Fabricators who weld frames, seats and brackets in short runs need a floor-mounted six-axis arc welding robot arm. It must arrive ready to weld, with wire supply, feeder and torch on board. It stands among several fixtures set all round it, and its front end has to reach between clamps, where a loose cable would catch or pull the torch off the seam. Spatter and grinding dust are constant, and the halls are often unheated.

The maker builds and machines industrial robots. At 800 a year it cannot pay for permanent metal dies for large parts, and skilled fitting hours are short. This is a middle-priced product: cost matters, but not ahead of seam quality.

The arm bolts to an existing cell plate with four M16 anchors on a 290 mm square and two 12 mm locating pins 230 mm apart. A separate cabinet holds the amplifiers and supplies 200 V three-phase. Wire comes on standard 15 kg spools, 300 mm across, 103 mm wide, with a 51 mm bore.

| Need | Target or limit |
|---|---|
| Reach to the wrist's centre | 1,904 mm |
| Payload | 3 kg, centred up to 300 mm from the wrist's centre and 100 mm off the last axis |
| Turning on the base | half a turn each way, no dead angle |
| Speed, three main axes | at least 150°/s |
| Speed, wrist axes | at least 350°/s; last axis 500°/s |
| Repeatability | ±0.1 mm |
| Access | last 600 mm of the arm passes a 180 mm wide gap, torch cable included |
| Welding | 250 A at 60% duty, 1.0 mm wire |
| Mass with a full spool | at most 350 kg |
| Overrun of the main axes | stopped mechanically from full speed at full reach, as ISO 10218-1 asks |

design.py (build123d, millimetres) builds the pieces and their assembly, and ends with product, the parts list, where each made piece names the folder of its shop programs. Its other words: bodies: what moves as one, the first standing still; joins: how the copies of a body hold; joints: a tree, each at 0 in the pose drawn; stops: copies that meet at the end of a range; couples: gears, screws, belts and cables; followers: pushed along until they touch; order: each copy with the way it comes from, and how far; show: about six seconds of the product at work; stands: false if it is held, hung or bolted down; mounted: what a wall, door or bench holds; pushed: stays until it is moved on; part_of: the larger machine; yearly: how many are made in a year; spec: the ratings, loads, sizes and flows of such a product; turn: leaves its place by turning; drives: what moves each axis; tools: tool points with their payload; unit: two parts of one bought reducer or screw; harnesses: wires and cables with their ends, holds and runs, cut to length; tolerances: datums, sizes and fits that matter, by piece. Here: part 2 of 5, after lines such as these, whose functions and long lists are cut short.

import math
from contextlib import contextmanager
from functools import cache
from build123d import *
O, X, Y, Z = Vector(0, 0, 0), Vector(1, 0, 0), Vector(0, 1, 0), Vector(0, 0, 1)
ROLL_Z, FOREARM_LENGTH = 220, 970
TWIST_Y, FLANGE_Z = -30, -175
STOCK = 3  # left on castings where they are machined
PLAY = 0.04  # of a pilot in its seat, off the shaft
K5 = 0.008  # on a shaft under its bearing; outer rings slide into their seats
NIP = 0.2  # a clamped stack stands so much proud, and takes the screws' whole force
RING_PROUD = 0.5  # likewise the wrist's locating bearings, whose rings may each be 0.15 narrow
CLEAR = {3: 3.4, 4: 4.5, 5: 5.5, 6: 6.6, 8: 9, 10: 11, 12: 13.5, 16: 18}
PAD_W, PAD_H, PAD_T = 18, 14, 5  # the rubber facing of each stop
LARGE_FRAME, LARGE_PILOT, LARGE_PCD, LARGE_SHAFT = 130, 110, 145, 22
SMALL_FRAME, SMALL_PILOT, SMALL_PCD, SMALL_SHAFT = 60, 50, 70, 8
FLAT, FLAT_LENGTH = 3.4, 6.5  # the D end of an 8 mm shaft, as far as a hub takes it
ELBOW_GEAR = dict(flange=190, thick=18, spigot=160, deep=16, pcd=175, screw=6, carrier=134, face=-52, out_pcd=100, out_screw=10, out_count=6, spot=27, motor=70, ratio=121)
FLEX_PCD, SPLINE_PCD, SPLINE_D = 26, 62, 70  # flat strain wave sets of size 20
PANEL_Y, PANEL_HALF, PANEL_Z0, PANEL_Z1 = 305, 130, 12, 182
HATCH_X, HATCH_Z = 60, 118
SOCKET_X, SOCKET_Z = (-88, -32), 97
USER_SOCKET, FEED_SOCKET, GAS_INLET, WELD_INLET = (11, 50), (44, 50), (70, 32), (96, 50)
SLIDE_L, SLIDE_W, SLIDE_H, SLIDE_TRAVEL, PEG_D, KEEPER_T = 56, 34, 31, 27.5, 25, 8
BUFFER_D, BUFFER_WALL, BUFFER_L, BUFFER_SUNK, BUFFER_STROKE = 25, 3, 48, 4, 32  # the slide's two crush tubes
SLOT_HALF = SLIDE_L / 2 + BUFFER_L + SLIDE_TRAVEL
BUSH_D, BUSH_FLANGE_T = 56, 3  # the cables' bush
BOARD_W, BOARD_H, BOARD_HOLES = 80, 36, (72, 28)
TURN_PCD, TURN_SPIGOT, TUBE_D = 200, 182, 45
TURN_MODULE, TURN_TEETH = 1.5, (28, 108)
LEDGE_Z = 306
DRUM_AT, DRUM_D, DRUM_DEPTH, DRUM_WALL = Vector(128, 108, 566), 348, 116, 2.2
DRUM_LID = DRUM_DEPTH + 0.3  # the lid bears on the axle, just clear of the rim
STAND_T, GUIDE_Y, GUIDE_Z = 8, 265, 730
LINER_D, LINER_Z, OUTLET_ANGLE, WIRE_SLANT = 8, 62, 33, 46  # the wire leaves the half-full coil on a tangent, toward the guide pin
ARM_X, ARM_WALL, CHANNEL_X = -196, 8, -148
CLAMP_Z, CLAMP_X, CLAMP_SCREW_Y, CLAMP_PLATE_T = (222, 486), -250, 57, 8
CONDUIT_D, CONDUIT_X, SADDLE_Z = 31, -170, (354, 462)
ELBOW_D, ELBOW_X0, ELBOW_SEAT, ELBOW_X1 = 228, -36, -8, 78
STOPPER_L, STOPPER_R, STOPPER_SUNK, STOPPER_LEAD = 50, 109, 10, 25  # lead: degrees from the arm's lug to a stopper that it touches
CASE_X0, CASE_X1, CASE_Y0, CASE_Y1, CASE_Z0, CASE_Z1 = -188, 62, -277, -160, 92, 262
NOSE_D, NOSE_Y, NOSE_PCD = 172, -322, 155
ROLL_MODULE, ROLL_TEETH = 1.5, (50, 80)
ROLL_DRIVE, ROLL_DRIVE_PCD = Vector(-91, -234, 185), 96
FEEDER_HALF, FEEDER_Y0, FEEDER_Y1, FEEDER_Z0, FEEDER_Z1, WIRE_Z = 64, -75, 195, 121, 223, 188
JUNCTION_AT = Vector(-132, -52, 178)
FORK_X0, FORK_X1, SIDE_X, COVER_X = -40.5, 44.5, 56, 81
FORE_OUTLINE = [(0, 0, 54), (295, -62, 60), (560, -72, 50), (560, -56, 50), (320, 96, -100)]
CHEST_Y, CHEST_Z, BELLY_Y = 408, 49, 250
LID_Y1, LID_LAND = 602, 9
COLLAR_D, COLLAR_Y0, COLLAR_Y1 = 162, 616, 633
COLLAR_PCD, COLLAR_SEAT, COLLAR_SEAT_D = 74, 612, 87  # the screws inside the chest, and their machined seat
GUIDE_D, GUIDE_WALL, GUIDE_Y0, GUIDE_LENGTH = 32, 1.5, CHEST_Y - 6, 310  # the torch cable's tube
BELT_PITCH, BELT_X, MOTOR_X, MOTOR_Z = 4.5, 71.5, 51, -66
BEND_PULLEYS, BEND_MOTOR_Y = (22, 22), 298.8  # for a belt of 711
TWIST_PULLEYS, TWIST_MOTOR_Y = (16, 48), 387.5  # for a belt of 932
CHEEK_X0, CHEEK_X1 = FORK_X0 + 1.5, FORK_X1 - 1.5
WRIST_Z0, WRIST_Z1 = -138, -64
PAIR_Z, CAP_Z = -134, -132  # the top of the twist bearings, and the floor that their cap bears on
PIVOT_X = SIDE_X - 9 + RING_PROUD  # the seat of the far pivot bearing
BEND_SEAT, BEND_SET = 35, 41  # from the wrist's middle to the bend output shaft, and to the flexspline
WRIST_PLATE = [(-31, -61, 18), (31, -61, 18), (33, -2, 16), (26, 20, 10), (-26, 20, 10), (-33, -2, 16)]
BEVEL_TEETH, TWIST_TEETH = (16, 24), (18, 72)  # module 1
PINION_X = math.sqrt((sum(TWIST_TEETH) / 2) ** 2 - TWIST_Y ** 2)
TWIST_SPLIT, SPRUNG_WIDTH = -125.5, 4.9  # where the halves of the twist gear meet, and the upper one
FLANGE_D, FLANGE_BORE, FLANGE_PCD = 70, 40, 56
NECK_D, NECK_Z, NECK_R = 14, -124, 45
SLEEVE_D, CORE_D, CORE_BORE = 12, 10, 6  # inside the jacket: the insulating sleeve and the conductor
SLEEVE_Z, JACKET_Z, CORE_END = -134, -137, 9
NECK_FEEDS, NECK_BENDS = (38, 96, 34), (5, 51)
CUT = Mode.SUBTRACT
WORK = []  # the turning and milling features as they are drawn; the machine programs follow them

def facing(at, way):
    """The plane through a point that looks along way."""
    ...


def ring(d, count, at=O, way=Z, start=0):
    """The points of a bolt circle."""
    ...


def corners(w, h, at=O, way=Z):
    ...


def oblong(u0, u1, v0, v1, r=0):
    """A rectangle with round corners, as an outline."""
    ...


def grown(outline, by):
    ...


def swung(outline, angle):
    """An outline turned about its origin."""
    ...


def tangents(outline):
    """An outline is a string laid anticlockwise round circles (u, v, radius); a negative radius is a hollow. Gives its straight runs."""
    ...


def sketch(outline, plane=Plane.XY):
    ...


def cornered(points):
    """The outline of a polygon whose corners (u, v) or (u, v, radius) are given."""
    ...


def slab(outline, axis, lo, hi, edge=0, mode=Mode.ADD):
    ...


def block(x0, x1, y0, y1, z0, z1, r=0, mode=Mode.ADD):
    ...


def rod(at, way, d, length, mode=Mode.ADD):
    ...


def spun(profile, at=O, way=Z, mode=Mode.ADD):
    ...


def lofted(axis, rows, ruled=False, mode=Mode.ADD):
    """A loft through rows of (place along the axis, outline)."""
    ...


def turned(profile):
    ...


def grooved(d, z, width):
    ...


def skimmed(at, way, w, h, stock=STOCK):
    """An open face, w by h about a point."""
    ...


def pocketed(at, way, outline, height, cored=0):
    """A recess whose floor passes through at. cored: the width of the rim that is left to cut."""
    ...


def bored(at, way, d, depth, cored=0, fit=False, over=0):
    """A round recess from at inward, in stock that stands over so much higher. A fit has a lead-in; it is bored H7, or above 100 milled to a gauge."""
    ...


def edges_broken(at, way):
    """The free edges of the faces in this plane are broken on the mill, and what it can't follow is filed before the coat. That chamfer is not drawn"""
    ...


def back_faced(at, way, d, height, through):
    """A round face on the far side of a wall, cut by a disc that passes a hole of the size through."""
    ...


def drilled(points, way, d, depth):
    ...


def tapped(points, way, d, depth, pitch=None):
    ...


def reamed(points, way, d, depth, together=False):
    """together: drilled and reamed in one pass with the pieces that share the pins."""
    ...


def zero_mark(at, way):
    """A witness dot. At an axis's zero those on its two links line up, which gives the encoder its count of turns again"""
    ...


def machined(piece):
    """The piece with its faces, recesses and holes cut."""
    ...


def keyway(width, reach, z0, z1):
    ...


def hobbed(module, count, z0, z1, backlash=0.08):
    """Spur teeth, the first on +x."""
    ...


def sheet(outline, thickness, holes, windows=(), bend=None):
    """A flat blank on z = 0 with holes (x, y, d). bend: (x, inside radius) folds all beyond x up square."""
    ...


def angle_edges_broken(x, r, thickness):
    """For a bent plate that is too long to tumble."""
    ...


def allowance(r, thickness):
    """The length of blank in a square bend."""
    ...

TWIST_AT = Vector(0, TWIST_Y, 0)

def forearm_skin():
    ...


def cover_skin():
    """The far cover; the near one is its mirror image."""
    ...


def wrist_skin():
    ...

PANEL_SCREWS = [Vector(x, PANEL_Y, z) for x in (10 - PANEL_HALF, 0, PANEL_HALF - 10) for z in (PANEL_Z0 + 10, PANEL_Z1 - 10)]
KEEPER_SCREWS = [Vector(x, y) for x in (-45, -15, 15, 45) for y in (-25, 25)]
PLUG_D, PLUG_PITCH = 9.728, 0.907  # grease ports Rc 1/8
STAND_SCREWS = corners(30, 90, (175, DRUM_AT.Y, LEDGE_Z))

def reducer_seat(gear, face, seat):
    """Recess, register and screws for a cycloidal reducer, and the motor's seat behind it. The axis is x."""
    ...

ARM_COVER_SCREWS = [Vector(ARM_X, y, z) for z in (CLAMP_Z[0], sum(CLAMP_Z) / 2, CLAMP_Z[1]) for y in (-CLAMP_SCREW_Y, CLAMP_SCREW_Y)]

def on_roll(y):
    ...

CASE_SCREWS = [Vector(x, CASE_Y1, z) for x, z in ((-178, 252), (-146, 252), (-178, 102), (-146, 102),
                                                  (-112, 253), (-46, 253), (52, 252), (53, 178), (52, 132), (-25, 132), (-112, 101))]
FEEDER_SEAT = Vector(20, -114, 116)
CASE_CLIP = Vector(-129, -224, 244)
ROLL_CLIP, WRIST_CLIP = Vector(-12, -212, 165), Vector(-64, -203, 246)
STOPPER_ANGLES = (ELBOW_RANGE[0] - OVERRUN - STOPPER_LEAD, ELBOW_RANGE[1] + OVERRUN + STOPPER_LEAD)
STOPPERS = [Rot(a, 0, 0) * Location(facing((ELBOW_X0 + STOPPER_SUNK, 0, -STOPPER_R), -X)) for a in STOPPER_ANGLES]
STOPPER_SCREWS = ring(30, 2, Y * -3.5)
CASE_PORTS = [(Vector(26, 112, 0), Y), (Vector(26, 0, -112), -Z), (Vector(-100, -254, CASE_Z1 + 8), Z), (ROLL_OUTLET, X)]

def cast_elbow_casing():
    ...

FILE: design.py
def make_elbow_casing():
    with BuildPart() as p:
        add(cast_elbow_casing())
        pocketed(X * ELBOW_X0, -X, [(0, 0, ELBOW_D / 2 + 3)], STOCK + 1, cored=24)
        reducer_seat(ELBOW_GEAR, X * ELBOW_X0, X * ELBOW_SEAT)
        for angle in STOPPER_ANGLES:  # the slots' ends take the blow
            pocketed(X * (ELBOW_X0 + STOPPER_SUNK), -X, swung(oblong(-STOPPER_L / 2, STOPPER_L / 2, STOPPER_R - 24, STOPPER_R + 14, 4.5), -angle), STOPPER_SUNK + STOCK)
        tapped([(s * Pos(v)).position for s in STOPPERS for v in STOPPER_SCREWS], -X, 4, 10)
        zero_mark((ELBOW_X0 + 4, 0, -ELBOW_D / 2), -Z)
        zero_mark((0, -345, ROLL_Z + 97), -Y)
        pocketed(on_roll(NOSE_Y), -Y, [(0, 0, NOSE_D / 2 + 2)], STOCK + 1, cored=25)
        bored(on_roll(NOSE_Y), -Y, 140 + PLAY, 18, cored=128, fit=True)  # the crossed roller bearing slides in, and its flange clamps it
        bored(on_roll(-247), -Y, 82, 7, cored=74, fit=True)  # seal 70 x 82 x 6
        tapped(ring(NOSE_PCD, 8, on_roll(NOSE_Y), -Y, 22.5), -Y, 4, 14)
        pocketed((0, CASE_Y1, 0), Y, cornered([(-200, -80, 10), (-47, -80, 10), (-47, -127, 1), (74, -127, 10), (74, -274, 10), (-200, -274, 10)]), STOCK + 1)
        bored(ROLL_DRIVE + Y * 2, Y, 108, 2, cored=74, over=1)
        bored(ROLL_DRIVE, Y, 80, 15, cored=74, fit=True)
        tapped(ring(ROLL_DRIVE_PCD, 4, ROLL_DRIVE, Y, 22.5), Y, 5, 14)
        tapped(CASE_SCREWS, Y, 4, 10)
        for v in (CASE_CLIP, ROLL_CLIP, WRIST_CLIP):
            tapped([v], Y, 5, 9)
        pocketed(FEEDER_SEAT, Z, oblong(-48, 48, -36, 42, 10), 3)
        tapped(corners(52, 36, FEEDER_SEAT), Z, 8, 18)
        for at, way in CASE_PORTS:
            bored(at + way * 2, way, 16, 2, over=2)
            tapped([at], way, PLUG_D, 10, PLUG_PITCH)
            drilled([at], way, 8.8, 48 if way == Z else 38)
        for at, way in ((X * ELBOW_X0, -X), (FEEDER_SEAT, Z), (Y * CASE_Y1, Y)):
            edges_broken(at, way)
    return machined(p)


HOOD_SCREWS = [CASE_SCREWS[k] for k in (10, 9, 5, 4)]
HOOD_OUTLINE, HOOD_Y0, HOOD_Y1, HOOD_FLANGE = oblong(-127.5, -50, 112, 223, 10), CASE_Y1 + 2, -85, 5


@cache
def hood_skin():
    a, b, c, d = ((v.X, v.Z, 7) for v in HOOD_SCREWS)
    flange = [a, (-46, 114, 7), b, (-30, 158, -14), c, d, (-118, 213, 10), (-118, 122, 10)]
    with BuildPart() as p:
        lofted("y", [(HOOD_Y0, HOOD_OUTLINE), (HOOD_Y1, grown(HOOD_OUTLINE, -1.5))], ruled=True)
        fillet(p.edges().group_by(Axis.Y)[-1], 6)
        lofted("y", [(HOOD_Y0 - 2, grown(flange, 0.3)), (HOOD_Y0 + HOOD_FLANGE + 2, flange)], ruled=True)
    return p.part


@cache
def cast_roll_motor_hood():
    with BuildPart() as room:
        lofted("y", [(HOOD_Y0 - 3, grown(HOOD_OUTLINE, -4)), (HOOD_Y1 - 4, grown(HOOD_OUTLINE, -5.5))], ruled=True)
        fillet(room.edges().group_by(Axis.Y)[-1], 3)
    with BuildPart() as p:
        add(hood_skin())
        add(room.part, mode=CUT)
    return p.part


def make_roll_motor_hood():
    """Shuts the roll motor and its plugs in with the casing's wiring"""
    with BuildPart() as p:
        add(cast_roll_motor_hood())
        skimmed((-73, HOOD_Y0, 177), -Y, 114, 170, 2)
        drilled([v + Y * 2 for v in HOOD_SCREWS], -Y, CLEAR[4], HOOD_FLANGE + 3)
        bored([v + Y * (HOOD_FLANGE + 4) for v in HOOD_SCREWS], Y, 10, 2, over=1)
    return machined(p)


def rim_points():
    """The eleven screws of a forearm cover, as (y, z)."""
    runs = tangents(grown(FORE_OUTLINE, -5))
    on = lambda k, f: runs[k][0] + (runs[k][1] - runs[k][0]) * f
    spots = [on(0, 0.02), on(0, 0.42), on(0, 0.82), on(1, 0.4), on(1, 0.95), on(2, 0.5), on(3, 0.25), on(4, 0.12), on(4, 0.55), on(4, 0.98)]
    return [(-49, 0), *((round(v.X, 1), round(v.Y, 1)) for v in spots)]


BEND_MOTOR, TWIST_MOTOR = Vector(-MOTOR_X, BEND_MOTOR_Y, MOTOR_Z), Vector(MOTOR_X, TWIST_MOTOR_Y, MOTOR_Z)
PLATE_SCREWS = (88, 44)
LID_SCREWS = [Vector(x, y, CHEST_Z) for x in (-49, 49) for y in range(CHEST_Y + 14, LID_Y1, 56)]
COLLAR_SCREWS, ACCESS_HOLES = (ring(COLLAR_PCD, 6, Y * y, -Y, -30)[:5] for y in (COLLAR_SEAT, CHEST_Y))  # the dowel takes the sixth place
COLLAR_DOWEL = Vector(0, COLLAR_Y1 - 4, -COLLAR_PCD / 2)
FORE_CLIP, GUIDE_CLIP = Vector(-24, 500, -34), Vector(GUIDE_D / 2 + 11, 545, -1)
BEND_PCD = 88


@cache
def cast_forearm():
    room = [(238, -102, 5), (295, -115, 30), (580, -115, 30), (603, -84, 30), (603, -52, 2), (610, -48, 2), (610, 52.5), (CHEST_Y + 7, 52.5), (CHEST_Y + 7, -34, 3), (256, -34, 5)]
    with BuildPart() as p:
        add(forearm_skin())
        slab(cornered(room), "x", -44, 44, mode=CUT)
        block(-46, 46, LID_Y1 - LID_LAND, COLLAR_Y0, CHEST_Z - 5, CHEST_Z + STOCK)  # bridge under the lid's rear edge
        for x in (-MOTOR_X - 19, MOTOR_X - 1):
            slab([(104, -22, 45), *grown(FORE_OUTLINE, -10)[1:]], "x", x, x + 20, 3, mode=CUT)
        for at, way in ((BEND_MOTOR, -X), (TWIST_MOTOR, X)):
            extrude(sketch(oblong(-52, 52, -37, 37, 6), facing(at + way * 2, way)), 6, dir=-way)
            extrude(sketch(oblong(-37, 37, -31.5, 31.5, 4), facing(at + way * 3, way)), 16, dir=-way, mode=CUT)
        block(-46, FORE_CLIP.X + 8, FORE_CLIP.Y - 10, FORE_CLIP.Y + 10, FORE_CLIP.Z - 14, FORE_CLIP.Z, 2)
        block(GUIDE_CLIP.X - 8, 46, GUIDE_CLIP.Y - 10, GUIDE_CLIP.Y + 10, GUIDE_CLIP.Z - 9, GUIDE_CLIP.Z, 2)
        for x in (FORK_X0 - 1, FORK_X1 - 2):
            slab([(0, 0, 50), (45, -38, 25), (95, -50, 24), (78, 0, -27)], "x", x, x + 3)  # stock where the wrist passes
        rod(Y * (CHEST_Y - 1), Y, 50, 12, mode=CUT)
        spun([(0, 600), (64, 600), (58, 640), (0, 640)], O, Y, CUT)
        rod(X * -70, X, 62, 140, mode=CUT)
    return p.part


def make_forearm():
    with BuildPart() as p:
        add(cast_forearm())
        pocketed(-Z, Z, oblong(FORK_X0, FORK_X1, -64, 61, 10), 52, cored=2)
        pocketed(O, -Z, oblong(FORK_X0, FORK_X1, -130, 64, 10), 75, cored=2)
        zero_mark((FORK_X0 - 4, -54, 0), -Y)
        zero_mark((0, COLLAR_Y0 - 10, 77), -Y)
        for way, bearing, seat, thread, motor in ((-X, 78, 37, 9, BEND_MOTOR), (X, 72, PIVOT_X, 13, TWIST_MOTOR)):
            pocketed(way * SIDE_X + Vector(0, 274, -34), way, oblong(-340, 338, -100, 100, 10), 3)
            bored(way * SIDE_X, way, bearing, SIDE_X - seat, cored=62, fit=True)
            tapped([way * SIDE_X + Vector(0, y, z) for y, z in rim_points()], way, 4, 8)
            pocketed(motor, way, oblong(-55, 55, -39, 39, 7), 6, cored=20)
            tapped(corners(*PLATE_SCREWS, motor, way), way, 4, 10)
            tapped(ring(BEND_PCD, 4, way * SIDE_X, X, 45), way, 4, thread)
        bored(X * PIVOT_X, X, 66, 6, cored=62)  # the far bearing stands against this shoulder; the near one floats
        pocketed((0, 498, CHEST_Z), Z, oblong(-66, 66, -102, 106, 10), STOCK + 1)
        tapped(LID_SCREWS, Z, 4, 10)
        tapped([FORE_CLIP], Z, 5, 9)
        tapped([GUIDE_CLIP], Z, 5, 11)
        pocketed(Y * COLLAR_Y1, Y, [(0, 0, COLLAR_D / 2 + 2)], STOCK + 1, cored=56)
        bored(Y * COLLAR_Y1, Y, 100, 4, cored=56, fit=True)
        back_faced(Y * COLLAR_SEAT, Y, COLLAR_SEAT_D, 6, 58)
        drilled([Vector(v.X, COLLAR_Y1 - 4, v.Z) for v in COLLAR_SCREWS], Y, CLEAR[6], 20)
        tapped(ACCESS_HOLES, -Y, PLUG_D, 10, PLUG_PITCH)  # a straight driver reaches the collar's screws through these
        reamed([COLLAR_DOWEL], Y, 4, 7)
        for at, way in ((X * -SIDE_X, -X), (X * SIDE_X, X), (Z * CHEST_Z, Z), (Y * COLLAR_Y1, Y)):
            edges_broken(at, way)
    return machined(p)


@cache
def cast_cover(side):
    spots = [Vector(0, y, z) for y, z in rim_points()]
    with BuildPart() as room:
        lofted("x", [(SIDE_X - 3, grown(FORE_OUTLINE, -4)), (COVER_X - 4, grown(FORE_OUTLINE, -4.7))], ruled=True)
        fillet(room.edges().group_by(Axis.X)[-1], 3)
        spun([(0, SIDE_X - 4), (13, SIDE_X - 4), (15.5, COVER_X), (0, COVER_X)], spots, X, CUT)
    with BuildPart() as p:
        add(cover_skin())
        add(room.part, mode=CUT)
        if side < 0:
            mirror(about=Plane.YZ, mode=Mode.REPLACE)
    return p.part


def forearm_cover(side):
    with BuildPart() as p:
        add(cast_cover(side))
        skimmed((side * SIDE_X, 278, -34), X * -side, 668, 180, 2)
        drilled([Vector(side * SIDE_X, y, z) for y, z in rim_points()], X * -side, CLEAR[4], 20)
        motor, counts = (TWIST_MOTOR, TWIST_PULLEYS) if side > 0 else (BEND_MOTOR, BEND_PULLEYS)
        for v, count in zip((motor, O), counts):  # room for the pulleys
            bored(Vector(side * (COVER_X - 4), v.Y, v.Z), X * -side, round(count * BELT_PITCH / math.pi) + 12, 1, over=1)
        bored([Vector(side * COVER_X, y, z) for y, z in rim_points()], X * side, 10, 6, over=1)
        edges_broken(X * side * SIDE_X, X * -side)
    return machined(p)


def make_near_cover():
    return forearm_cover(-1)


def make_far_cover():
    return forearm_cover(1)


WRIST_SCREWS = [Vector(x, y, WRIST_Z0) for x, y in ((-37, -67), (37, -67), (26, 21), (-26, 21))]
TRUNNION_PCD = 45
RETAINER_SCREW = Vector(0, TWIST_Y - 29, WRIST_Z1)
WRIST_PORT, WRIST_VENT, SPACER_SCREW = Vector(48, -52, -119), Vector(-48, TWIST_Y, -125), Vector(PINION_X, 12.5, -100)


@cache
def cast_wrist_body():
    with BuildPart() as p:
        add(wrist_skin())
        spun([(0, -145), (70, -145), (69, -120, 3), (42, -118), (41, -104), (34, -102), (34, -55), (0, -55)], TWIST_AT, mode=CUT)
    return p.part


def make_wrist_body():
    floor, pinion = TWIST_AT + Z * CAP_Z, Vector(PINION_X, 0, WRIST_Z0)
    swept = [(-58, -16), (18, -134), (70, -134), (70, -16)]  # what passes between the prongs, below the pivots
    with BuildPart() as p:
        add(cast_wrist_body())
        skimmed((0, -24, WRIST_Z0), -Z, 102, 114)
        bored(TWIST_AT + Z * WRIST_Z0, -Z, 84, CAP_Z - WRIST_Z0, cored=68, fit=True)
        bored(floor, -Z, 76, 16, cored=40)
        bored(floor + Z * 16, -Z, 55, 6, cored=40, fit=True)  # seal 45 x 55 x 6
        bored(floor + Z * 22, -Z, 47, 8, cored=34)
        bored(floor + Z * 30, -Z, 38.2, 40, cored=34)
        bored(pinion, -Z, 22, 19)
        reamed([pinion + Z * 19], -Z, 16, 96)
        drilled([pinion + Z * 19], -Z, 14.5, 108)
        tapped([SPACER_SCREW], Y, 4, 7)
        tapped(WRIST_SCREWS, -Z, 4, 11.5)
        tapped([RETAINER_SCREW], Z, 4, 9)
        for at, way in ((WRIST_PORT, X), (WRIST_VENT, -X)):
            bored(at + way * 2, way, 10, 2, over=2)
            tapped([at], way, 6, 8)
            drilled([at], way, 3, 20)
        pocketed(TWIST_AT + Z * WRIST_Z1, Z, oblong(-22.5, 22.5, -50, -5, 10), 3)
        for x, way, height in ((CHEEK_X0, -X, 8), (CHEEK_X1, X, 5)):
            pocketed(X * x, way, cornered([(y, way.X * z, 10) for y, z in swept]), height)
            pocketed(X * x, way, [(0, 0, 48)], STOCK + 1)
        bored(X * CHEEK_X0, -X, 65, -CHEEK_X0 - BEND_SEAT, fit=True)
        tapped(ring(FLEX_PCD, 6, X * -BEND_SEAT, -X), -X, 4, 14)
        reamed(ring(FLEX_PCD, 3, X * -BEND_SEAT, -X, 30), -X, 4, 8, together=True)
        drilled([Vector(-36, 36, -86)], -X, 8, 12)  # the lug's eye
        zero_mark((-35.5, -46.9, 0), -Y)
        bored(X * CHEEK_X1, X, 34, 24, fit=True)
        tapped(ring(TRUNNION_PCD, 4, X * CHEEK_X1, X, 45), X, 4, 12)
    return machined(p)


# ---------------------------------------------------------------- turned pieces, each along its own z

def make_cable_tube():
    d = TUBE_D + 0.09  # pressed into the head
    with BuildPart() as p:
        turned([(39, 1.5), (41, 0), (d - 2, 0), (d, 3), (d, 161), (d - 1, 162), (40, 162), (39, 161.5)])
    return p.part


def make_cable_bush():
    """Hangs in the pedestal by its flange, which the seal shuts in, and keeps the cables off the turning tube's mouth."""
    d = BUSH_D + 0.09
    with BuildPart() as p:
        turned([(52, -19), (BUSH_D - 0.5, -19), (BUSH_D - 0.5, -9), (d, -7), (d, 0), (61.5, 0), (61.5, BUSH_FLANGE_T),
                (48, BUSH_FLANGE_T), (48, -5), (38, -5), (38, -10), (40, -14), (46, -17.5)])
    return p.part


def make_centre_gear():
    tip = TURN_MODULE * (TURN_TEETH[1] + 2)
    with BuildPart() as p:
        turned([(56, 0.5), (57, 0), (tip, 0), (tip, 16), (57, 16), (56, 15.5)])
        drilled(ring(70, 6, Z * 16), Z, CLEAR[5], 17)
        hobbed(TURN_MODULE, TURN_TEETH[1], 0, 16)
    return machined(p)


def make_turn_input_gear():
    tip, bore = TURN_MODULE * (TURN_TEETH[0] + 2), LARGE_SHAFT
    with BuildPart() as p:
        turned([(bore, 0.5), (bore + 1, 0), (tip, 0), (tip, 20), (36, 20), (36, 75), (34, 76), (bore + 1, 76), (bore, 75.5)])
        keyway(6, 13.8, 0, 76)  # key DIN 6885 6 x 6
        hobbed(TURN_MODULE, TURN_TEETH[0], 0, 20)
    return p.part


def make_roll_shaft():
    with BuildPart() as p:
        turned([(60, -88), (64, -90), (68, -90), (70, -87), (70, -56), (87, -56), (88, -55.5), (88, -25), (92, -23), (92, -17.8), (109, -17.8), (110 + K5, -17.3), (110 + K5, -2), (120, -2), (120, 0), (129, 0), (130, 0.5),
                (130, 13.5), (129, 14.8), (100 - PLAY, 14.8), (100 - PLAY, 18.5), (99, 19), (64, 19), (60, 17)])
        tapped(ring(COLLAR_PCD, 6, Z * 19, Z, -30)[:5], Z, 6, 14)
        reamed([Vector(0, -COLLAR_PCD / 2, 19)], Z, 4, 6)
        tapped(ring(81, 4, Z * -56), -Z, 4, 8)
        tapped(ring(101, 6, Z * -17.8), -Z, 4, 9)
    return machined(p)


def make_roll_collar():
    with BuildPart() as p:
        turned([(92.1, 0.4), (93, 0), (119, 0), (120, 0.5), (120, 4.5), (119, 5), (93, 5), (92.1, 4.6)])
        drilled(ring(101, 6, Z * 5), Z, CLEAR[4], 6)
    return machined(p)


def make_roll_gear():
    tip = ROLL_MODULE * (ROLL_TEETH[1] + 2)
    with BuildPart() as p:
        turned([(70, 0.5), (71, 0), (tip - 7, 0), (tip, 1), (tip, 14), (71, 14), (70, 13.5)])  # the teeth's ends lead the pinion in
        drilled(ring(81, 4, Z * 14), Z, CLEAR[4], 15)
        hobbed(ROLL_MODULE, ROLL_TEETH[1], 0, 14)
    return machined(p)


def make_roll_bearing_flange():
    """The painted ring between casing and forearm. It bears on the bearing's outer ring, just clear of the casing."""
    with BuildPart() as p:
        turned([(132, -2), (139, -2), (140 - PLAY, -1.5), (140 - PLAY, NIP), (167, NIP), (168, 0.7), (168, 11.5), (165, 13), (143, 13), (142, 12), (142, 6), (132, 6)])
        bored(ring(NOSE_PCD, 8, Z * 13, Z, 22.5), Z, 7.6, 4.5)
        drilled(ring(NOSE_PCD, 8, Z * 8.5, Z, 22.5), Z, CLEAR[4], 9)
    return machined(p)


# Split gears. Springs lie half sunk in each half, in staggered pockets, so that each bears on one half at each end and spreads the teeth.
# Roll: 4 x 127 N, or 20 N m at the axis. Twist: 3 x 46 N, or 3.8 N m. Both are more than the axis's rated torque.
PINION_SPRING, PINION_SPRING_R, PINION_SPRINGS = dict(wire=1.6, outer=8, active_coils=5, free_length=16.5, fitted_length=14), 25, (0, 90, 180, 270)
GEAR_SPRING, GEAR_SPRING_R, GEAR_SPRINGS = dict(wire=0.9, outer=5, active_coils=5, free_length=13.4, fitted_length=11), 27.5, (0, 120, 240)
PINION_END, PINION_HUB, PINION_PIN = -32.15, 32, Vector(19, 19)  # the end washer clamps the keyed half's hub, and leaves the sprung half free


def spring_pockets(spring, radius, angles, face, corner):
    """Each holds its spring at the free length. The other half's face this way round, and so are staggered against them."""
    near, half = spring["fitted_length"] / 2, spring["outer"] / 2
    for angle in angles:
        pocketed(Z * (face - half - 0.1), Z, swung(oblong(-near, spring["free_length"] + 0.2 - near, radius - half - corner, radius + half + corner, corner), angle), half + 0.1)


def make_keyed_pinion_half():
    tip, end = ROLL_MODULE * (ROLL_TEETH[0] + 2), -18 - PINION_END
    with BuildPart() as p:
        turned([(20, -4.6), (20.8, -5), (31, -5), (31, 0), (tip, 0), (tip, 7), (PINION_HUB - PLAY, 7), (PINION_HUB - PLAY, end - 0.5), (PINION_HUB - 1, end), (20.8, end), (20, end - 0.4)])
        spring_pockets(PINION_SPRING, PINION_SPRING_R, PINION_SPRINGS, 7, 2)
        drilled([Vector(PINION_PIN.X, -PINION_PIN.Y, 7)], Z, 4, 8)
        keyway(6, 12.8, -5, end)  # key DIN 6885 6 x 6
        hobbed(ROLL_MODULE, ROLL_TEETH[0], 0, 7)
    return machined(p)


def make_sprung_pinion_half():
    """It is wound up on the bench; a pin with play in its hole then keeps the teeth in line until they mesh."""
    tip = ROLL_MODULE * (ROLL_TEETH[0] + 2)
    with BuildPart() as p:
        turned([(PINION_HUB, 0.4), (PINION_HUB + 0.8, 0), (tip, 0), (tip, 7), (PINION_HUB + 0.8, 7), (PINION_HUB, 6.6)])
        spring_pockets(PINION_SPRING, PINION_SPRING_R, PINION_SPRINGS, 7, 2)
        drilled([PINION_PIN + Z * 7], Z, CLEAR[4], 8)
        hobbed(ROLL_MODULE, ROLL_TEETH[0], 0, 7)
    return machined(p)


def coil(spring):
    """The coil as its envelope"""
    d, wire, length = (spring[k] for k in ("outer", "wire", "fitted_length"))
    with BuildPart() as p:
        spun([(d - 2 * wire, 0), (d, 0), (d, length), (d - 2 * wire, length)])
    return p.part


def make_pinion_spring():
    return coil(PINION_SPRING)


def make_gear_spring():
    return coil(GEAR_SPRING)


def make_pinion_shaft():
    seat, end = 20.02, PINION_END + NIP
    with BuildPart() as p:
        turned([(0, end), (19, end), (seat, -31), (seat, -13 + NIP), (24, -13 + NIP), (25 + K5, -12.3), (25 + K5, -4), (29, -4), (30 + K5, -3.5), (30 + K5, 11),
                (36, 11), (36, 23), (16 - PLAY, 23), (16 - PLAY, 24.5), (15, 25), (0, 25)])
        tapped(ring(FLEX_PCD, 6, Z * 23), Z, 4, 8.5)
        tapped([Z * end], -Z, 6, 15)
        pocketed((6.5, 0, -23), X, oblong(-3, 3, -11, 9.7, 1.6), 6.5)
    return machined(p)


def make_end_washer():
    """Hardened and tempered, as it spans the turn input gear's open bore"""
    with BuildPart() as p:
        sheet([(0, 0, 18.5)], 3, [(0, 0, CLEAR[6])])
    return p.part


def make_roll_drive_housing():
    with BuildPart() as p:
        turned([(43, -15), (78.5, -15), (80 - PLAY, -14), (80 - PLAY, 0), (106, 0), (106, 7.5), (105, 8), (86, 8), (86, 46), (SPLINE_D + 1, 46), (SPLINE_D, 45.5), (SPLINE_D, 32.5), (54, 32.5),
                (54, 11.5), (48, 11.5), (47, 11), (47, 2), (39.5, 2), (39.5, -4), (42, -4), (42, -14.5)])
        drilled(ring(ROLL_DRIVE_PCD, 4, O, Z, 22.5), -Z, CLEAR[5], 9)
        tapped(ring(SPLINE_PCD, 6, Z * 32.5), Z, 3, 7.5)
        tapped(ring(78, 4, Z * 46), Z, 4, 10)
    return machined(p)


def make_roll_motor_adapter():
    with BuildPart() as p:
        turned([(22, 43), (SPLINE_D - 1, 43), (SPLINE_D - PLAY, 43.5), (SPLINE_D - PLAY, 46), (86, 46), (86, 53.5), (85, 54), (SMALL_PILOT + 1, 54), (SMALL_PILOT, 53.5), (SMALL_PILOT, 51), (23, 51), (22, 50)])
        drilled(ring(78, 4, Z * 54), Z, CLEAR[4], 9)
        tapped(ring(SMALL_PCD, 4, Z * 54, Z, 45), Z, 4, 13)
    return machined(p)


def make_bend_output_shaft():
    """z runs outward from the wrist's middle, as in the next three."""
    with BuildPart() as p:
        turned([(13.5, BEND_SEAT), (64, BEND_SEAT), (65 - PLAY, BEND_SEAT + 0.5), (65 - PLAY, -FORK_X0), (60 + K5, -FORK_X0), (60 + K5, 49.5), (59, 50), (53, 50), (53, BEND_SET),
                (16.6, BEND_SET), (16, BEND_SET - 0.3), (16, BEND_SET - 2.7), (13.5, BEND_SET - 2.7)])
        drilled(ring(FLEX_PCD, 6, Z * BEND_SEAT), -Z, CLEAR[4], 7)
        reamed(ring(FLEX_PCD, 3, Z * BEND_SET, Z, 30), Z, 4, 7, together=True)
    return machined(p)


def make_bend_input_shaft():
    with BuildPart() as p:
        turned([(0, 38.6), (7.2, 38.6), (8 + K5, 39), (8 + K5, 43.5), (10, 43.5), (10, 48), (12.04, 49), (12.04, 55.5), (18, 55.5), (18, 57.5), (15 + K5, 57.5), (15 + K5, 66),
                (14, 66.5), (SMALL_SHAFT, 66.5), (SMALL_SHAFT, 72.7), (7.4, 73), (0, 73)])
        tapped([Z * 73], Z, 4, 8.5)
        pocketed((FLAT, 0, 73), X, oblong(-9, 9, -FLAT_LENGTH, 4, 3), 2)
        pocketed((5.2, 0, 51.5), X, oblong(-9, 9, -5, 4, 3), 2)
    return machined(p)


def make_bend_input_housing():
    with BuildPart() as p:
        turned([(SPLINE_D, 51.5), (SPLINE_D + 1, 51), (77, 51), (78 - PLAY, 51.5), (78 - PLAY, SIDE_X), (97, SIDE_X), (97, 61), (77, 61), (77, 65.5), (76, 66),
                (25, 66), (25, 64.5), (28, 64.5), (28, 57.9), (28.8, 57.5), (54, 57.5), (54, 56.5), (SPLINE_D, 56.5)])
        for x in (-47.2, 47.2):
            pocketed((x, 0, SIDE_X - 0.5), Z, oblong(-8, 8, -38, 38, 7), 6)
            pocketed((0, x, SIDE_X - 0.5), Z, oblong(-38, 38, -8, 8, 7), 6)
        drilled(ring(BEND_PCD, 4, Z * 61, Z, 45), Z, CLEAR[4], 6)
        bored(ring(SPLINE_PCD, 6, Z * 66), Z, 6.5, 5)
        drilled(ring(SPLINE_PCD, 6, Z * 61), Z, CLEAR[3], 5)
    return machined(p)


def make_twist_input_housing():
    with BuildPart() as p:
        turned([(30, 40.8), (33.2, 40.8), (34 - PLAY, 41.2), (34 - PLAY, CHEEK_X1), (54, CHEEK_X1), (55 + K5, 43.5), (55 + K5, SIDE_X + RING_PROUD), (60, SIDE_X + RING_PROUD), (60, 59), (24, 59), (24, 65.5), (23, 66),
                (16.6, 66), (16, 65.7), (16, 61), (13.5, 61), (13.5, 57), (16, 57), (16, 52), (19, 51), (19, 48), (30, 48)])
        drilled(ring(TRUNNION_PCD, 4, Z * 59, Z, 45), Z, CLEAR[4], 17)
    return machined(p)


def make_trunnion_spacer():
    width = PIVOT_X - CHEEK_X1
    with BuildPart() as p:
        turned([(55.1, 0.3), (55.7, 0), (61, 0), (61, width), (55.7, width), (55.1, width - 0.3)])
    return p.part


def make_trunnion_cap():
    """It bears on the far pivot bearing's outer ring, clear of the prong. That bearing locates the wrist both ways."""
    ears = ring(BEND_PCD, 4, start=45)
    with BuildPart() as p:
        sheet([c for v in ears for c in ((0, 0, 39), (v.X, v.Y, 5))], 4, [(0, 0, 66)] + [(v.X, v.Y, CLEAR[4]) for v in ears])
    return p.part


def make_flywheel():
    """Its hub is clamped between the motor shaft's shoulder and the pulley."""
    hub = 9 - SPACER_LENGTH
    with BuildPart() as p:
        turned([(SMALL_SHAFT, hub + 0.3), (8.6, hub), (16, hub), (16, 0), (39, 0), (40, 0.5), (40, 8.5), (39, 9), (8.8, 9), (SMALL_SHAFT, 8.6)])
        tapped([Vector(20, 0, 4.5)], X, 4, 17.5)
    return machined(p)


def make_twist_pinion():
    tip = TWIST_TEETH[0] + 2
    with BuildPart() as p:
        turned([(0, -131), (tip, -131), (tip, -120.5), (10, -120.5), (10, -119), (8 + K5, -119), (8 + K5, -8.4), (7.2, -8), (0, -8)])
        pocketed((FLAT, 0, -8), X, oblong(-9, 9, -9, 4, 3), 2)
        hobbed(1, TWIST_TEETH[0], -131, -120.5)
    return machined(p)


def make_pinion_spacer():
    """It fits the wrist's bore and touches the outer rings only. A screw's dog point in its groove takes the bevel's thrust."""
    d = 16 - PLAY
    with BuildPart() as p:
        turned([(13.5, -114), (15.4, -114), (d, -113.7), (d, -28.3), (15.4, -28), (13.5, -28), (13.5, -29), (10, -29), (10, -113), (13.5, -113)])
        grooved(12.5, SPACER_SCREW.Z - 1.4, 2.65)
    return p.part


TWIST_PCD = 52.5
GEAR_SCREWS = ring(2 * GEAR_SPRING_R, 3, Z * TWIST_SPLIT, Z, 30)


def make_twist_gear():
    tip = TWIST_TEETH[1] + 2
    with BuildPart() as p:
        turned([(45, PAIR_Z + 0.4), (45.8, PAIR_Z), (65, PAIR_Z), (65, -130), (tip, -130), (tip, TWIST_SPLIT - 0.5), (tip - 4, TWIST_SPLIT), (45.8, TWIST_SPLIT), (45, TWIST_SPLIT - 0.4)])
        drilled(ring(TWIST_PCD, 6, Z * TWIST_SPLIT), Z, CLEAR[4], 9.5)
        spring_pockets(GEAR_SPRING, GEAR_SPRING_R, GEAR_SPRINGS, TWIST_SPLIT, 1.4)
        tapped(GEAR_SCREWS, Z, 3, 9.5)
        hobbed(1, TWIST_TEETH[1], -130, TWIST_SPLIT)
    return machined(p)


def make_sprung_gear_half():
    """It lies face down on the twist gear, under three shoulder screws whose play lets it spread the teeth."""
    tip, width = TWIST_TEETH[1] + 2, SPRUNG_WIDTH
    with BuildPart() as p:
        turned([(45, 0.4), (45.8, 0), (tip, 0), (tip, width), (45.8, width), (45, width - 0.4)])
        drilled([Vector(v.X, -v.Y, width) for v in GEAR_SCREWS], Z, CLEAR[4], 6)
        spring_pockets(GEAR_SPRING, GEAR_SPRING_R, [a + 180 for a in GEAR_SPRINGS], width, 1.4)
        for angle in range(0, 360, 60):  # room for the heads of the gear's screws
            pocketed(Z * -0.3, Z, swung([(20, 0, 4), (TWIST_PCD / 2, 0, 4)], angle), width + 0.3)
        hobbed(1, TWIST_TEETH[1], 0, width)
    return machined(p)


FLANGE_DOWEL = ring(FLANGE_PCD, 1)[0]


def make_tool_flange():
    """The hollow output shaft; its end is the tool flange. The twist gear clamps the inner rings on it."""
    seat = PAIR_Z - RING_PROUD
    with BuildPart() as p:
        turned([(FLANGE_BORE, FLANGE_Z + 0.5), (FLANGE_BORE + 1, FLANGE_Z), (FLANGE_D - 1, FLANGE_Z), (FLANGE_D, FLANGE_Z + 0.5), (FLANGE_D, -157), (FLANGE_D - 1.5, -155.5), (65, -155.5), (65, -154), (60 + K5, -154),
                (60 + K5, seat - 0.5), (59, seat), (45 - PLAY, seat), (45 - PLAY, -108), (43.5, -106), (41, -106), (FLANGE_BORE, -106.5)])
        tapped(ring(FLANGE_PCD, 8, Z * FLANGE_Z, Z, 22.5), -Z, 4, 9)
        reamed([FLANGE_DOWEL + Z * FLANGE_Z], -Z, 4, 6)
        tapped(ring(TWIST_PCD, 6, Z * seat), Z, 4, 8.5)
        zero_mark((0, FLANGE_D / 2, -167), Y)
    return machined(p)


def make_twist_housing():
    """The painted plate under the wrist, about the twist axis. The outer rings stand out of its spigot."""
    plate, end = [(x, y - TWIST_Y, r) for x, y, r in WRIST_PLATE], PAIR_Z - RING_PROUD
    screws = [Vector(v.X, v.Y - TWIST_Y, -154) for v in WRIST_SCREWS]
    with BuildPart() as p:
        turned([(82, -162.2), (83, -163), (89, -163), (91, -162), (91, -154), (136, -154), (136, WRIST_Z0), (84 - PLAY, WRIST_Z0), (84 - PLAY, end - 0.5), (83, end), (79, end), (78, end - 0.5), (78, -154), (73, -154), (73, -157), (82, -157)])
        WORK.append(dict(kind="outline", at=Z * -154.5, way=Z, outline=plate, height=WRIST_Z0 + 154.5, reach=22))
        slab(plate, "z", -170, -130, mode=Mode.INTERSECT)
        bored(screws, -Z, 8, 4.5)
        drilled([v + Z * 4.5 for v in screws], -Z, CLEAR[4], 14)
        zero_mark((0, 45.5, -159), Y)
    return machined(p)


CAP_FACES = (0.23, 2.27)

def make_twist_bearing_cap():
    """It bears on the outer rings only, and is ground to the measured gap over them and 0.04 more."""
    with BuildPart() as p:
        sheet([(0, 0, 41.8)], 2.5, [(0, 0, 74.6)])
        slab([(0, 0, 50)], "z", *CAP_FACES, mode=Mode.INTERSECT)
    return p.part


def make_cable_sleeve():
    with BuildPart() as p:
        turned([(32, -167.5), (33, -168), (37, -168), (38, -167), (38, WRIST_Z1 + 4.5), (37, WRIST_Z1 + 5), (35, WRIST_Z1 + 5), (32, WRIST_Z1 + 2)])
        grooved(35.6, WRIST_Z1, 2.15)  # for the retainer
    return p.part


def make_guide_tube():
    """It turns with the forearm, and keeps the torch cable from the wrist motors' wires in the roll shaft."""
    with BuildPart() as p:
        rod(O, Z, GUIDE_D, GUIDE_LENGTH)
        rod(O, Z, GUIDE_D - 2 * GUIDE_WALL, GUIDE_LENGTH, mode=CUT)
    return p.part


SPOOL_SEAT, SPOOL_WIDTH = 5.5, 103  # spool D300
LID_PINS, LID_PIN_DEPTH = ring(34, 2), 8  # they key the lid to the axle, so that the brake's drag can't turn the knob


def make_spool_axle():
    """Of acetal: it is the spool's bearing, and keeps the live wire from the stand."""
    with BuildPart() as p:
        turned([(0, 0), (69, 0), (70, 0.5), (70, SPOOL_SEAT), (50.5, SPOOL_SEAT), (50.5, DRUM_LID - DRUM_WALL - 2), (48.5, DRUM_LID - DRUM_WALL), (0, DRUM_LID - DRUM_WALL)])
        tapped(ring(34, 3), -Z, 8, 18)
        tapped([Z * (DRUM_LID - DRUM_WALL)], Z, 8, 20)
        drilled([v + Z * (DRUM_LID - DRUM_WALL) for v in LID_PINS], Z, 4, LID_PIN_DEPTH)
    return machined(p)


def make_guide_pin():
    """Stands out at the top of the spool stand to lead the wire's liner up toward the feeder."""
    with BuildPart() as p:
        turned([(0, 0), (21, 0), (22, 0.5), (22, 82), (20, 83), (0, 83)])
        tapped([O], -Z, 8, 19)
        drilled([Vector(0, 11, LINER_Z - 3)], Y, LINER_D + 3, 23)
    return machined(p)


# ---------------------------------------------------------------- the torch, from the flange down

MOUNT_BORE, MOUNT_PILOT = 34, 42  # the sensor goes in whole: its swivel passes this bore


def make_torch_adapter():
    with BuildPart() as p:
        turned([(MOUNT_BORE, -4.5), (MOUNT_PILOT, -4.5), (MOUNT_PILOT, -7.5), (MOUNT_PILOT + 1, -8), (FLANGE_D - 1, -8), (FLANGE_D, -7.5), (FLANGE_D, -0.5), (FLANGE_D - 1, 0),
                (FLANGE_BORE - PLAY, 0), (FLANGE_BORE - PLAY, 2.5), (FLANGE_BORE - 1, 3), (MOUNT_BORE, 3)])
        bored(ring(FLANGE_PCD, 4, Z * -8, Z, 22.5), -Z, 8, 4.5)
        drilled(ring(FLANGE_PCD, 8, Z * -8, Z, 22.5), -Z, CLEAR[4], 9)
        reamed([FLANGE_DOWEL - Z * 8], -Z, 4, 9)
    return machined(p)


SENSOR_SCREW_Z, SENSOR_DOWEL = -27, ring(45, 1, Z * -36, Z, 30)[0]
NECK_PILOT, NECK_FLATS = 14, 15  # the neck's seat in the sensor
FERRULE_FLATS, FERRULE_FLATS_Z = NECK_FLATS - 0.1, -121  # the nut, as it is tightened, always takes up this play the same way


def make_torch_mount():
    """The insulating flange: no screw or pin reaches from the robot's side of it to the torch's."""
    with BuildPart() as p:
        turned([(MOUNT_BORE, -35), (MOUNT_BORE + 2, -36), (56, -36), (68, -21), (FLANGE_D, -15), (FLANGE_D, -8), (MOUNT_PILOT - PLAY, -8), (MOUNT_PILOT - PLAY, -5.5), (MOUNT_PILOT - 1, -5),
                (MOUNT_BORE + 1, -5), (MOUNT_BORE, -5.5)])
        for v in ring(FLANGE_PCD, 4, start=-67.5):
            pocketed(Z * -19, -Z, [(v.X, v.Y, 4.5), (1.4 * v.X, 1.4 * v.Y, 4.5)], 17)
        drilled(ring(FLANGE_PCD, 4, Z * -19, Z, 67.5), -Z, CLEAR[4], 12)
        reamed([SENSOR_DOWEL], -Z, 4, 6)
        reamed([FLANGE_DOWEL - Z * 8], Z, 4, 6.5)
        for way in (X, Y, -X, -Y):
            tapped([way * 33 + Z * SENSOR_SCREW_Z], way, 4, 20)
    return machined(p)


def make_neck_nut():
    with BuildPart() as p:
        turned([(20, -143), (30, -143), (33, -139), (33, -111), (31, -110), (22.5, -110), (22.5, -138), (20, -138)])
        WORK.append(dict(kind="tap", d=24, pitch=1.5, z0=-110, z1=-128))
        rod(Z * -110, -Z, 24, 18, mode=CUT)
        WORK.append(dict(kind="knurl", d=33, z0=-121, z1=-137))  # the knurl is not drawn
        drilled([Vector(0, -16.5, -117)], -Y, 3, 2.5)  # for a pin spanner
    return machined(p)


def make_neck_ferrule():
    """Its pilot centres the neck and seals the gas, its flats set the neck's angle, and its shoulder takes the current."""
    pilot, grip = NECK_PILOT - PLAY, CORE_D - 0.05  # pressed on cold, which spares the sleeve and the bush
    with BuildPart() as p:
        turned([(grip, SLEEVE_Z + 0.5), (CORE_D + 0.8, SLEEVE_Z), (19, SLEEVE_Z), (19, -120), (pilot, -120), (pilot, -112), (pilot - 1.5, -111), (CORE_BORE, -111), (CORE_BORE, NECK_Z), (grip, NECK_Z)])
        grooved(11.6, -116, 2)  # O-ring 11.5 x 1.5
        for way in (X, -X):
            pocketed(way * FERRULE_FLATS / 2 + Z * FERRULE_FLATS_Z, way, oblong(-10, 10, -4, 4, 2), 2.5)
    return machined(p)


def make_neck_bush():
    """Keeps the nut and the jacket from the live ferrule."""
    grip = NECK_D - 0.06
    with BuildPart() as p:
        turned([(grip, -151.5), (15, -152), (17, -152), (19.8, -144), (19.8, -138), (22, -138), (22, SLEEVE_Z), (SLEEVE_D + 0.1, SLEEVE_Z), (SLEEVE_D + 0.1, JACKET_Z), (grip, JACKET_Z)])
    return p.part


@cache
def neck_path(top=NECK_Z, beyond=0):
    """The neck's centre line from top to beyond the jacket's end, and the frame there, whose z looks out."""
    at, way, edges = Z * top, -Z, []
    for feed, angle in zip(neck_feeds(top, beyond), (-NECK_BENDS[0], NECK_BENDS[1], 0)):
        edges.append(Edge.make_line(at, at := at + way * feed))
        if angle:
            end = at + way.rotate(Axis.X, angle / 2) * (2 * NECK_R * math.sin(math.radians(abs(angle) / 2)))
            edges.append(Edge.make_tangent_arc(at, way, end))
            at, way = end, way.rotate(Axis.X, angle)
    return Wire(edges), facing(at, way)


def neck_feeds(top, beyond):
    return NECK_FEEDS[0] + top - NECK_Z, NECK_FEEDS[1], NECK_FEEDS[2] + beyond


def neck_tube(d, bore, top, beyond=0):
    WORK.append(dict(kind="tube", d=d, wall=(d - bore) / 2, top=top, feeds=neck_feeds(top, beyond)))
    section = Pos(0, 0, top) * Face(Wire.make_circle(d / 2), [Wire.make_circle(bore / 2)])
    with BuildPart() as p:
        sweep(section, neck_path(top, beyond)[0])
    return p.part


def make_torch_neck():
    """The conductor, with a thread M10 x 1 for the tip holder."""
    return neck_tube(CORE_D, CORE_BORE, NECK_Z, CORE_END)


def make_neck_jacket():
    """The dead outer tube."""
    return neck_tube(NECK_D, SLEEVE_D, JACKET_Z)


def make_nozzle_seat():
    """It leads the nozzle's heat into the jacket. From the jacket's end, as are the next four."""
    grip = NECK_D - 0.09
    with BuildPart() as p:
        turned([(grip, -23.5), (15, -24), (19.5, -24), (21, -23), (21, -11), (18, -11), (18, -0.8), (16.8, -0.2), (grip, -0.2)])
        WORK.append(dict(kind="thread", d=18, pitch=1, z0=-11, z1=-0.2))
        grooved(16.6, -11, 2)
    return p.part


def make_insulator():
    """Keeps the live tip holder from jacket and nozzle"""
    with BuildPart() as p:
        turned([(CORE_D + 0.1, 0), (16.6, 0), (16.6, 7.5), (15.6, 8), (13.2, 8), (13.2, 2), (CORE_D + 0.1, 2)])
    return p.part


def make_tip_holder():
    with BuildPart() as p:
        turned([(9, 2), (13, 2), (13, 14), (9, 23), (5, 23), (5, 14.2), (9, 13)])
        WORK.append(dict(kind="tap", d=CORE_D, pitch=1, z0=2, z1=11))
        rod(Z * 2, Z, CORE_D, 9, mode=CUT)
        WORK.append(dict(kind="tap", d=6, pitch=1, z0=23, z1=12))
        rod(Z * 23, -Z, 6, 11, mode=CUT)
        drilled([Vector(6.5, 0, 12)], X, 2.5, 14)  # the gas leaves here
    return machined(p)


def make_contact_tip():
    with BuildPart() as p:
        turned([(2.5, 16), (4.6, 16), (6, 16.7), (6, 23), (8, 23), (8, 33), (4.5, 41), (1.3, 41), (1.3, 31.4), (2.5, 31)])
        WORK.append(dict(kind="thread", d=6, pitch=1, z0=16, z1=23))
        grooved(4.5, 21, 2)
        for way in (X, -X):
            pocketed(way * 3.5 + Z * 28, way, oblong(-7, 7, -4, 4, 2), 1)  # for a spanner of 7
    return machined(p)


def make_gas_nozzle():
    with BuildPart() as p:
        turned([(17, -10.5), (18, -11), (21, -11), (21, 14), (14, 45), (12, 45), (12, 42), (17, 20)])
        WORK.append(dict(kind="tap", d=18, pitch=1, z0=-11, z1=2))
        rod(Z * -11, Z, 18, 13, mode=CUT)
    return p.part


# ---------------------------------------------------------------- sheet metal

HATCH_SCREWS = corners(96, 76, (HATCH_X, HATCH_Z, 0))
BOARD_AT, BATTERY_AT = Vector(HATCH_X, HATCH_Z + 16), Vector(HATCH_X, HATCH_Z - 24)
SOCKET_SCREWS = (32, 103)  # heavy-duty housing, size 16B


def make_connector_panel():
    """Its x and y are the base's x and z; z = 0 is outside"""
    with BuildPart() as p:
        sheet(oblong(-PANEL_HALF, PANEL_HALF, PANEL_Z0, PANEL_Z1, 14), 4, [(v.X, v.Z, CLEAR[5]) for v in PANEL_SCREWS] + [(*USER_SOCKET, 20), (*FEED_SOCKET, 20), (*WELD_INLET, 32.3)],
              [oblong(x - 18, x + 18, SOCKET_Z - 43, SOCKET_Z + 43, 3) for x in SOCKET_X] + [oblong(HATCH_X - 42, HATCH_X + 42, HATCH_Z - 38, HATCH_Z + 38, 4)])
        tapped(HATCH_SCREWS + [v for x in SOCKET_X for v in corners(*SOCKET_SCREWS, (x, SOCKET_Z, 0))], -Z, 4, 6)
        tapped([v for at in (USER_SOCKET, FEED_SOCKET) for v in corners(22, 22, (*at, 0))], -Z, 3, 5.5)
        tapped([Vector(GAS_INLET)], -Z, 14, 6.5, 1)
    return machined(p)


def make_battery_plate():
    with BuildPart() as p:
        sheet(oblong(HATCH_X - 55, HATCH_X + 55, HATCH_Z - 46, HATCH_Z + 46, 6), 3, [(v.X, v.Y, CLEAR[4]) for v in HATCH_SCREWS])
        tapped(corners(*BOARD_HOLES, BOARD_AT) + ring(70, 2, BATTERY_AT), -Z, 3, 4.5)
    return machined(p)


def make_stop_keeper():
    """Holds the turn stop's slide in its slot. Its window leaves the peg the buffers' stroke"""
    reach = SLIDE_TRAVEL + BUFFER_STROKE + 2
    with BuildPart() as p:
        sheet(oblong(-SLOT_HALF - 8, SLOT_HALF + 8, -33, 33, 6), KEEPER_T, [], [[(x, 0, PEG_D / 2 + 0.5) for x in (-reach, reach)]])
        drilled([v + Z * KEEPER_T for v in KEEPER_SCREWS], Z, CLEAR[8], KEEPER_T + 1)
    return machined(p)


def make_stop_pad():
    with BuildPart() as p:
        sheet(oblong(-PAD_W / 2, PAD_W / 2, -PAD_H / 2, PAD_H / 2, 2), PAD_T, [])
    return p.part


def make_arm_cover():
    with BuildPart() as p:
        sheet(cornered([(-72, 204, 4), (72, 204, 4), (66, 506, 4), (-66, 506, 4)]), 2, [(v.Y, v.Z, CLEAR[5]) for v in ARM_COVER_SCREWS])
        edges_broken(O, -Z)
        edges_broken(Z * 2, Z)
    return p.part


def make_clamp_plate():
    with BuildPart() as p:
        sheet(oblong(-69, 69, -18, 18, 3), CLAMP_PLATE_T, [])
        drilled(ring(2 * CLAMP_SCREW_Y, 2, Z * CLAMP_PLATE_T), Z, CLEAR[5], CLAMP_PLATE_T + 1)
        tapped(ring(CLAMP_BOLTS, 2, Z * CLAMP_PLATE_T), Z, 6, CLAMP_PLATE_T + 2.5)
    return machined(p)


PLATE_Y = CASE_Y1 + 2
CASE_GLAND = Vector(-160, PLATE_Y + 3, 146)
ELBOW_GROMMET, TORCH_GROMMET = Vector(32, CASE_Y1, 160), Vector(0, CASE_Y1, 200)


def make_gland_plate():
    """It shuts the window in the casing's cover. Its x is the casing's, its y the casing's -z; the leg carries the junction block."""
    bend = JUNCTION_AT.X - 3
    leg = bend + allowance(3, 3) - 6 + JUNCTION_AT.Y - PLATE_Y
    with BuildPart() as p:
        sheet(cornered([(CASE_X0 + 1, -CASE_Z1 + 2, 12), (bend + 24, -CASE_Z1 + 2, 8), (leg - 30, -208, 8), (leg + 27, -208, 5), (leg + 27, -148, 5), (leg - 40, -148, 8), (bend + 24, -CASE_Z0 - 2, 8), (CASE_X0 + 1, -CASE_Z0 - 2, 12)]), 3,
              [(v.X, -v.Z, CLEAR[4]) for v in CASE_SCREWS[:4]] + [(CASE_GLAND.X, -CASE_GLAND.Z, 32.3), (leg, -JUNCTION_AT.Z, 33)] + [(v.X, v.Y, CLEAR[5]) for v in corners(38, 44, (leg, -JUNCTION_AT.Z, 0))], bend=(bend, 3))
    return p.part


def make_casing_cover():
    """It lies on the wiring room's rim all round. The hood and the gland plate lap over its two windows."""
    x, z = ROLL_DRIVE.X, -ROLL_DRIVE.Z
    with BuildPart() as p:
        sheet(cornered([(CASE_X0 + 1, -CASE_Z1 + 2, 12), (CASE_X1 - 1, -CASE_Z1 + 2, 12), (CASE_X1 - 1, -124, 4), (-41, -124, 4), (-41, -CASE_Z0 - 2, 4), (CASE_X0 + 1, -CASE_Z0 - 2, 12)]), 2,
              [(v.X, -v.Z, CLEAR[4]) for v in CASE_SCREWS] + [(v.X, -v.Z, d) for v, d in ((ELBOW_GROMMET, 20), (TORCH_GROMMET, 40))],
              [oblong(x - 32, x + 36, z - 32, z + 68, 4), oblong(CASE_GLAND.X - 19, CASE_GLAND.X + 19, -240, -116, 4)])
    return p.part


FEEDER_SCREWS = corners(90, 50, (0, 155, FEEDER_Z0))


def make_feeder_bracket():
    with BuildPart() as p:
        sheet(cornered([(-22, -148, 6), (100, -148, 6), (100, FEEDER_Y1, 6), (-60, FEEDER_Y1, 6), (-60, 110, 10), (-22, 60, 10)]), 5,
              [(v.X, v.Y, CLEAR[8]) for v in corners(52, 36, FEEDER_SEAT)] + [(v.X, v.Y, CLEAR[6]) for v in FEEDER_SCREWS], bend=(FEEDER_HALF + 2, 6))
        angle_edges_broken(FEEDER_HALF + 2, 6, 5)
    return p.part


def make_spool_stand():
    """Its x runs inward along the foot and on up the leg, its y is the head's -y."""
    bend = 80 - 12 - STAND_T
    up = lambda z: bend + allowance(12, STAND_T) - 12 - STAND_T + z - LEDGE_Z
    hub, top = Vector(up(DRUM_AT.Z), 0), Vector(up(GUIDE_Z), DRUM_AT.Y - GUIDE_Y)
    with BuildPart() as p:
        sheet([(8, -52, 8), (140, -20, 40), (hub.X - 50, -96, -60), (top.X, top.Y, 17), (hub.X, 0, 42), (140, 20, 40), (8, 52, 8)], STAND_T,
              [(200 - v.X, DRUM_AT.Y - v.Y, CLEAR[8]) for v in STAND_SCREWS] + [(v.X, v.Y, CLEAR[8]) for v in ring(34, 3, hub, Z, -90) + [top]], bend=(bend, 12))
        angle_edges_broken(bend, 12, STAND_T)
    return p.part


def make_forearm_lid():
    with BuildPart() as p:
        sheet(oblong(-54, 54, CHEST_Y, LID_Y1, 6), 2, [(v.X, v.Y, CLEAR[4]) for v in LID_SCREWS])
    return p.part


def make_motor_plate():
    """Its slots tension the belt."""
    with BuildPart() as p:
        sheet(oblong(-52, 52, -33, 33, 5), 4, [(0, 0, SMALL_PILOT + 0.3)], [[(v.X - 1.5, v.Y, 2.25), (v.X + 1.5, v.Y, 2.25)] for v in corners(*PLATE_SCREWS)])
        tapped(ring(SMALL_PCD, 4, Z * 4, Z, 45), Z, 4, 6)
    return machined(p)


def make_cable_retainer():
    ear = RETAINER_SCREW.Y - TWIST_Y
    with BuildPart() as p:
        sheet([(-17, -13, 3), (0, ear, 7), (17, -13, 3), (0, 0, -17.9)], 2, [(0, ear, CLEAR[4])])
    return p.part


def make_spool_brake():
    """A foam ring, which the lid squeezes by 30% onto the spool: the wire runs off at about 20 N."""
    with BuildPart() as p:
        sheet([(0, 0, 38)], 8, [(0, 0, 51)])
    return p.part


def make_drum_lid():
    with BuildPart() as p:
        sheet([(0, 0, DRUM_D / 2 + 1)], 3, [(0, 0, CLEAR[8])] + [(v.X, v.Y, CLEAR[4]) for v in LID_PINS])
    return p.part


# ---------------------------------------------------------------- plastics and the board

CLAMP_BOLTS = 50


def clamp_half(height):
    """A clamp's half: the conduit runs along z, and the half lies on +y of it."""
    with BuildPart() as p:
        outline = oblong(-32, 32, 0, height, 3)
        WORK.append(dict(kind="block", outline=outline, z0=-15, z1=15))
        slab(outline, "z", -15, 15)
        bored(Z * 15, Z, CONDUIT_D - 0.5, 30.5, cored=1)  # it grips the conduit
        drilled(ring(CLAMP_BOLTS, 2, Y * height, Y), Y, CLEAR[6], height)
        if height < 40:
            bored(ring(CLAMP_BOLTS, 2, Y * height, Y), Y, 11.5, 5.8)
    return machined(p)


def make_clamp_body():
    return clamp_half(ARM_X - 2 - CLAMP_PLATE_T - CLAMP_X)


def make_clamp_cap():
    return clamp_half(33)
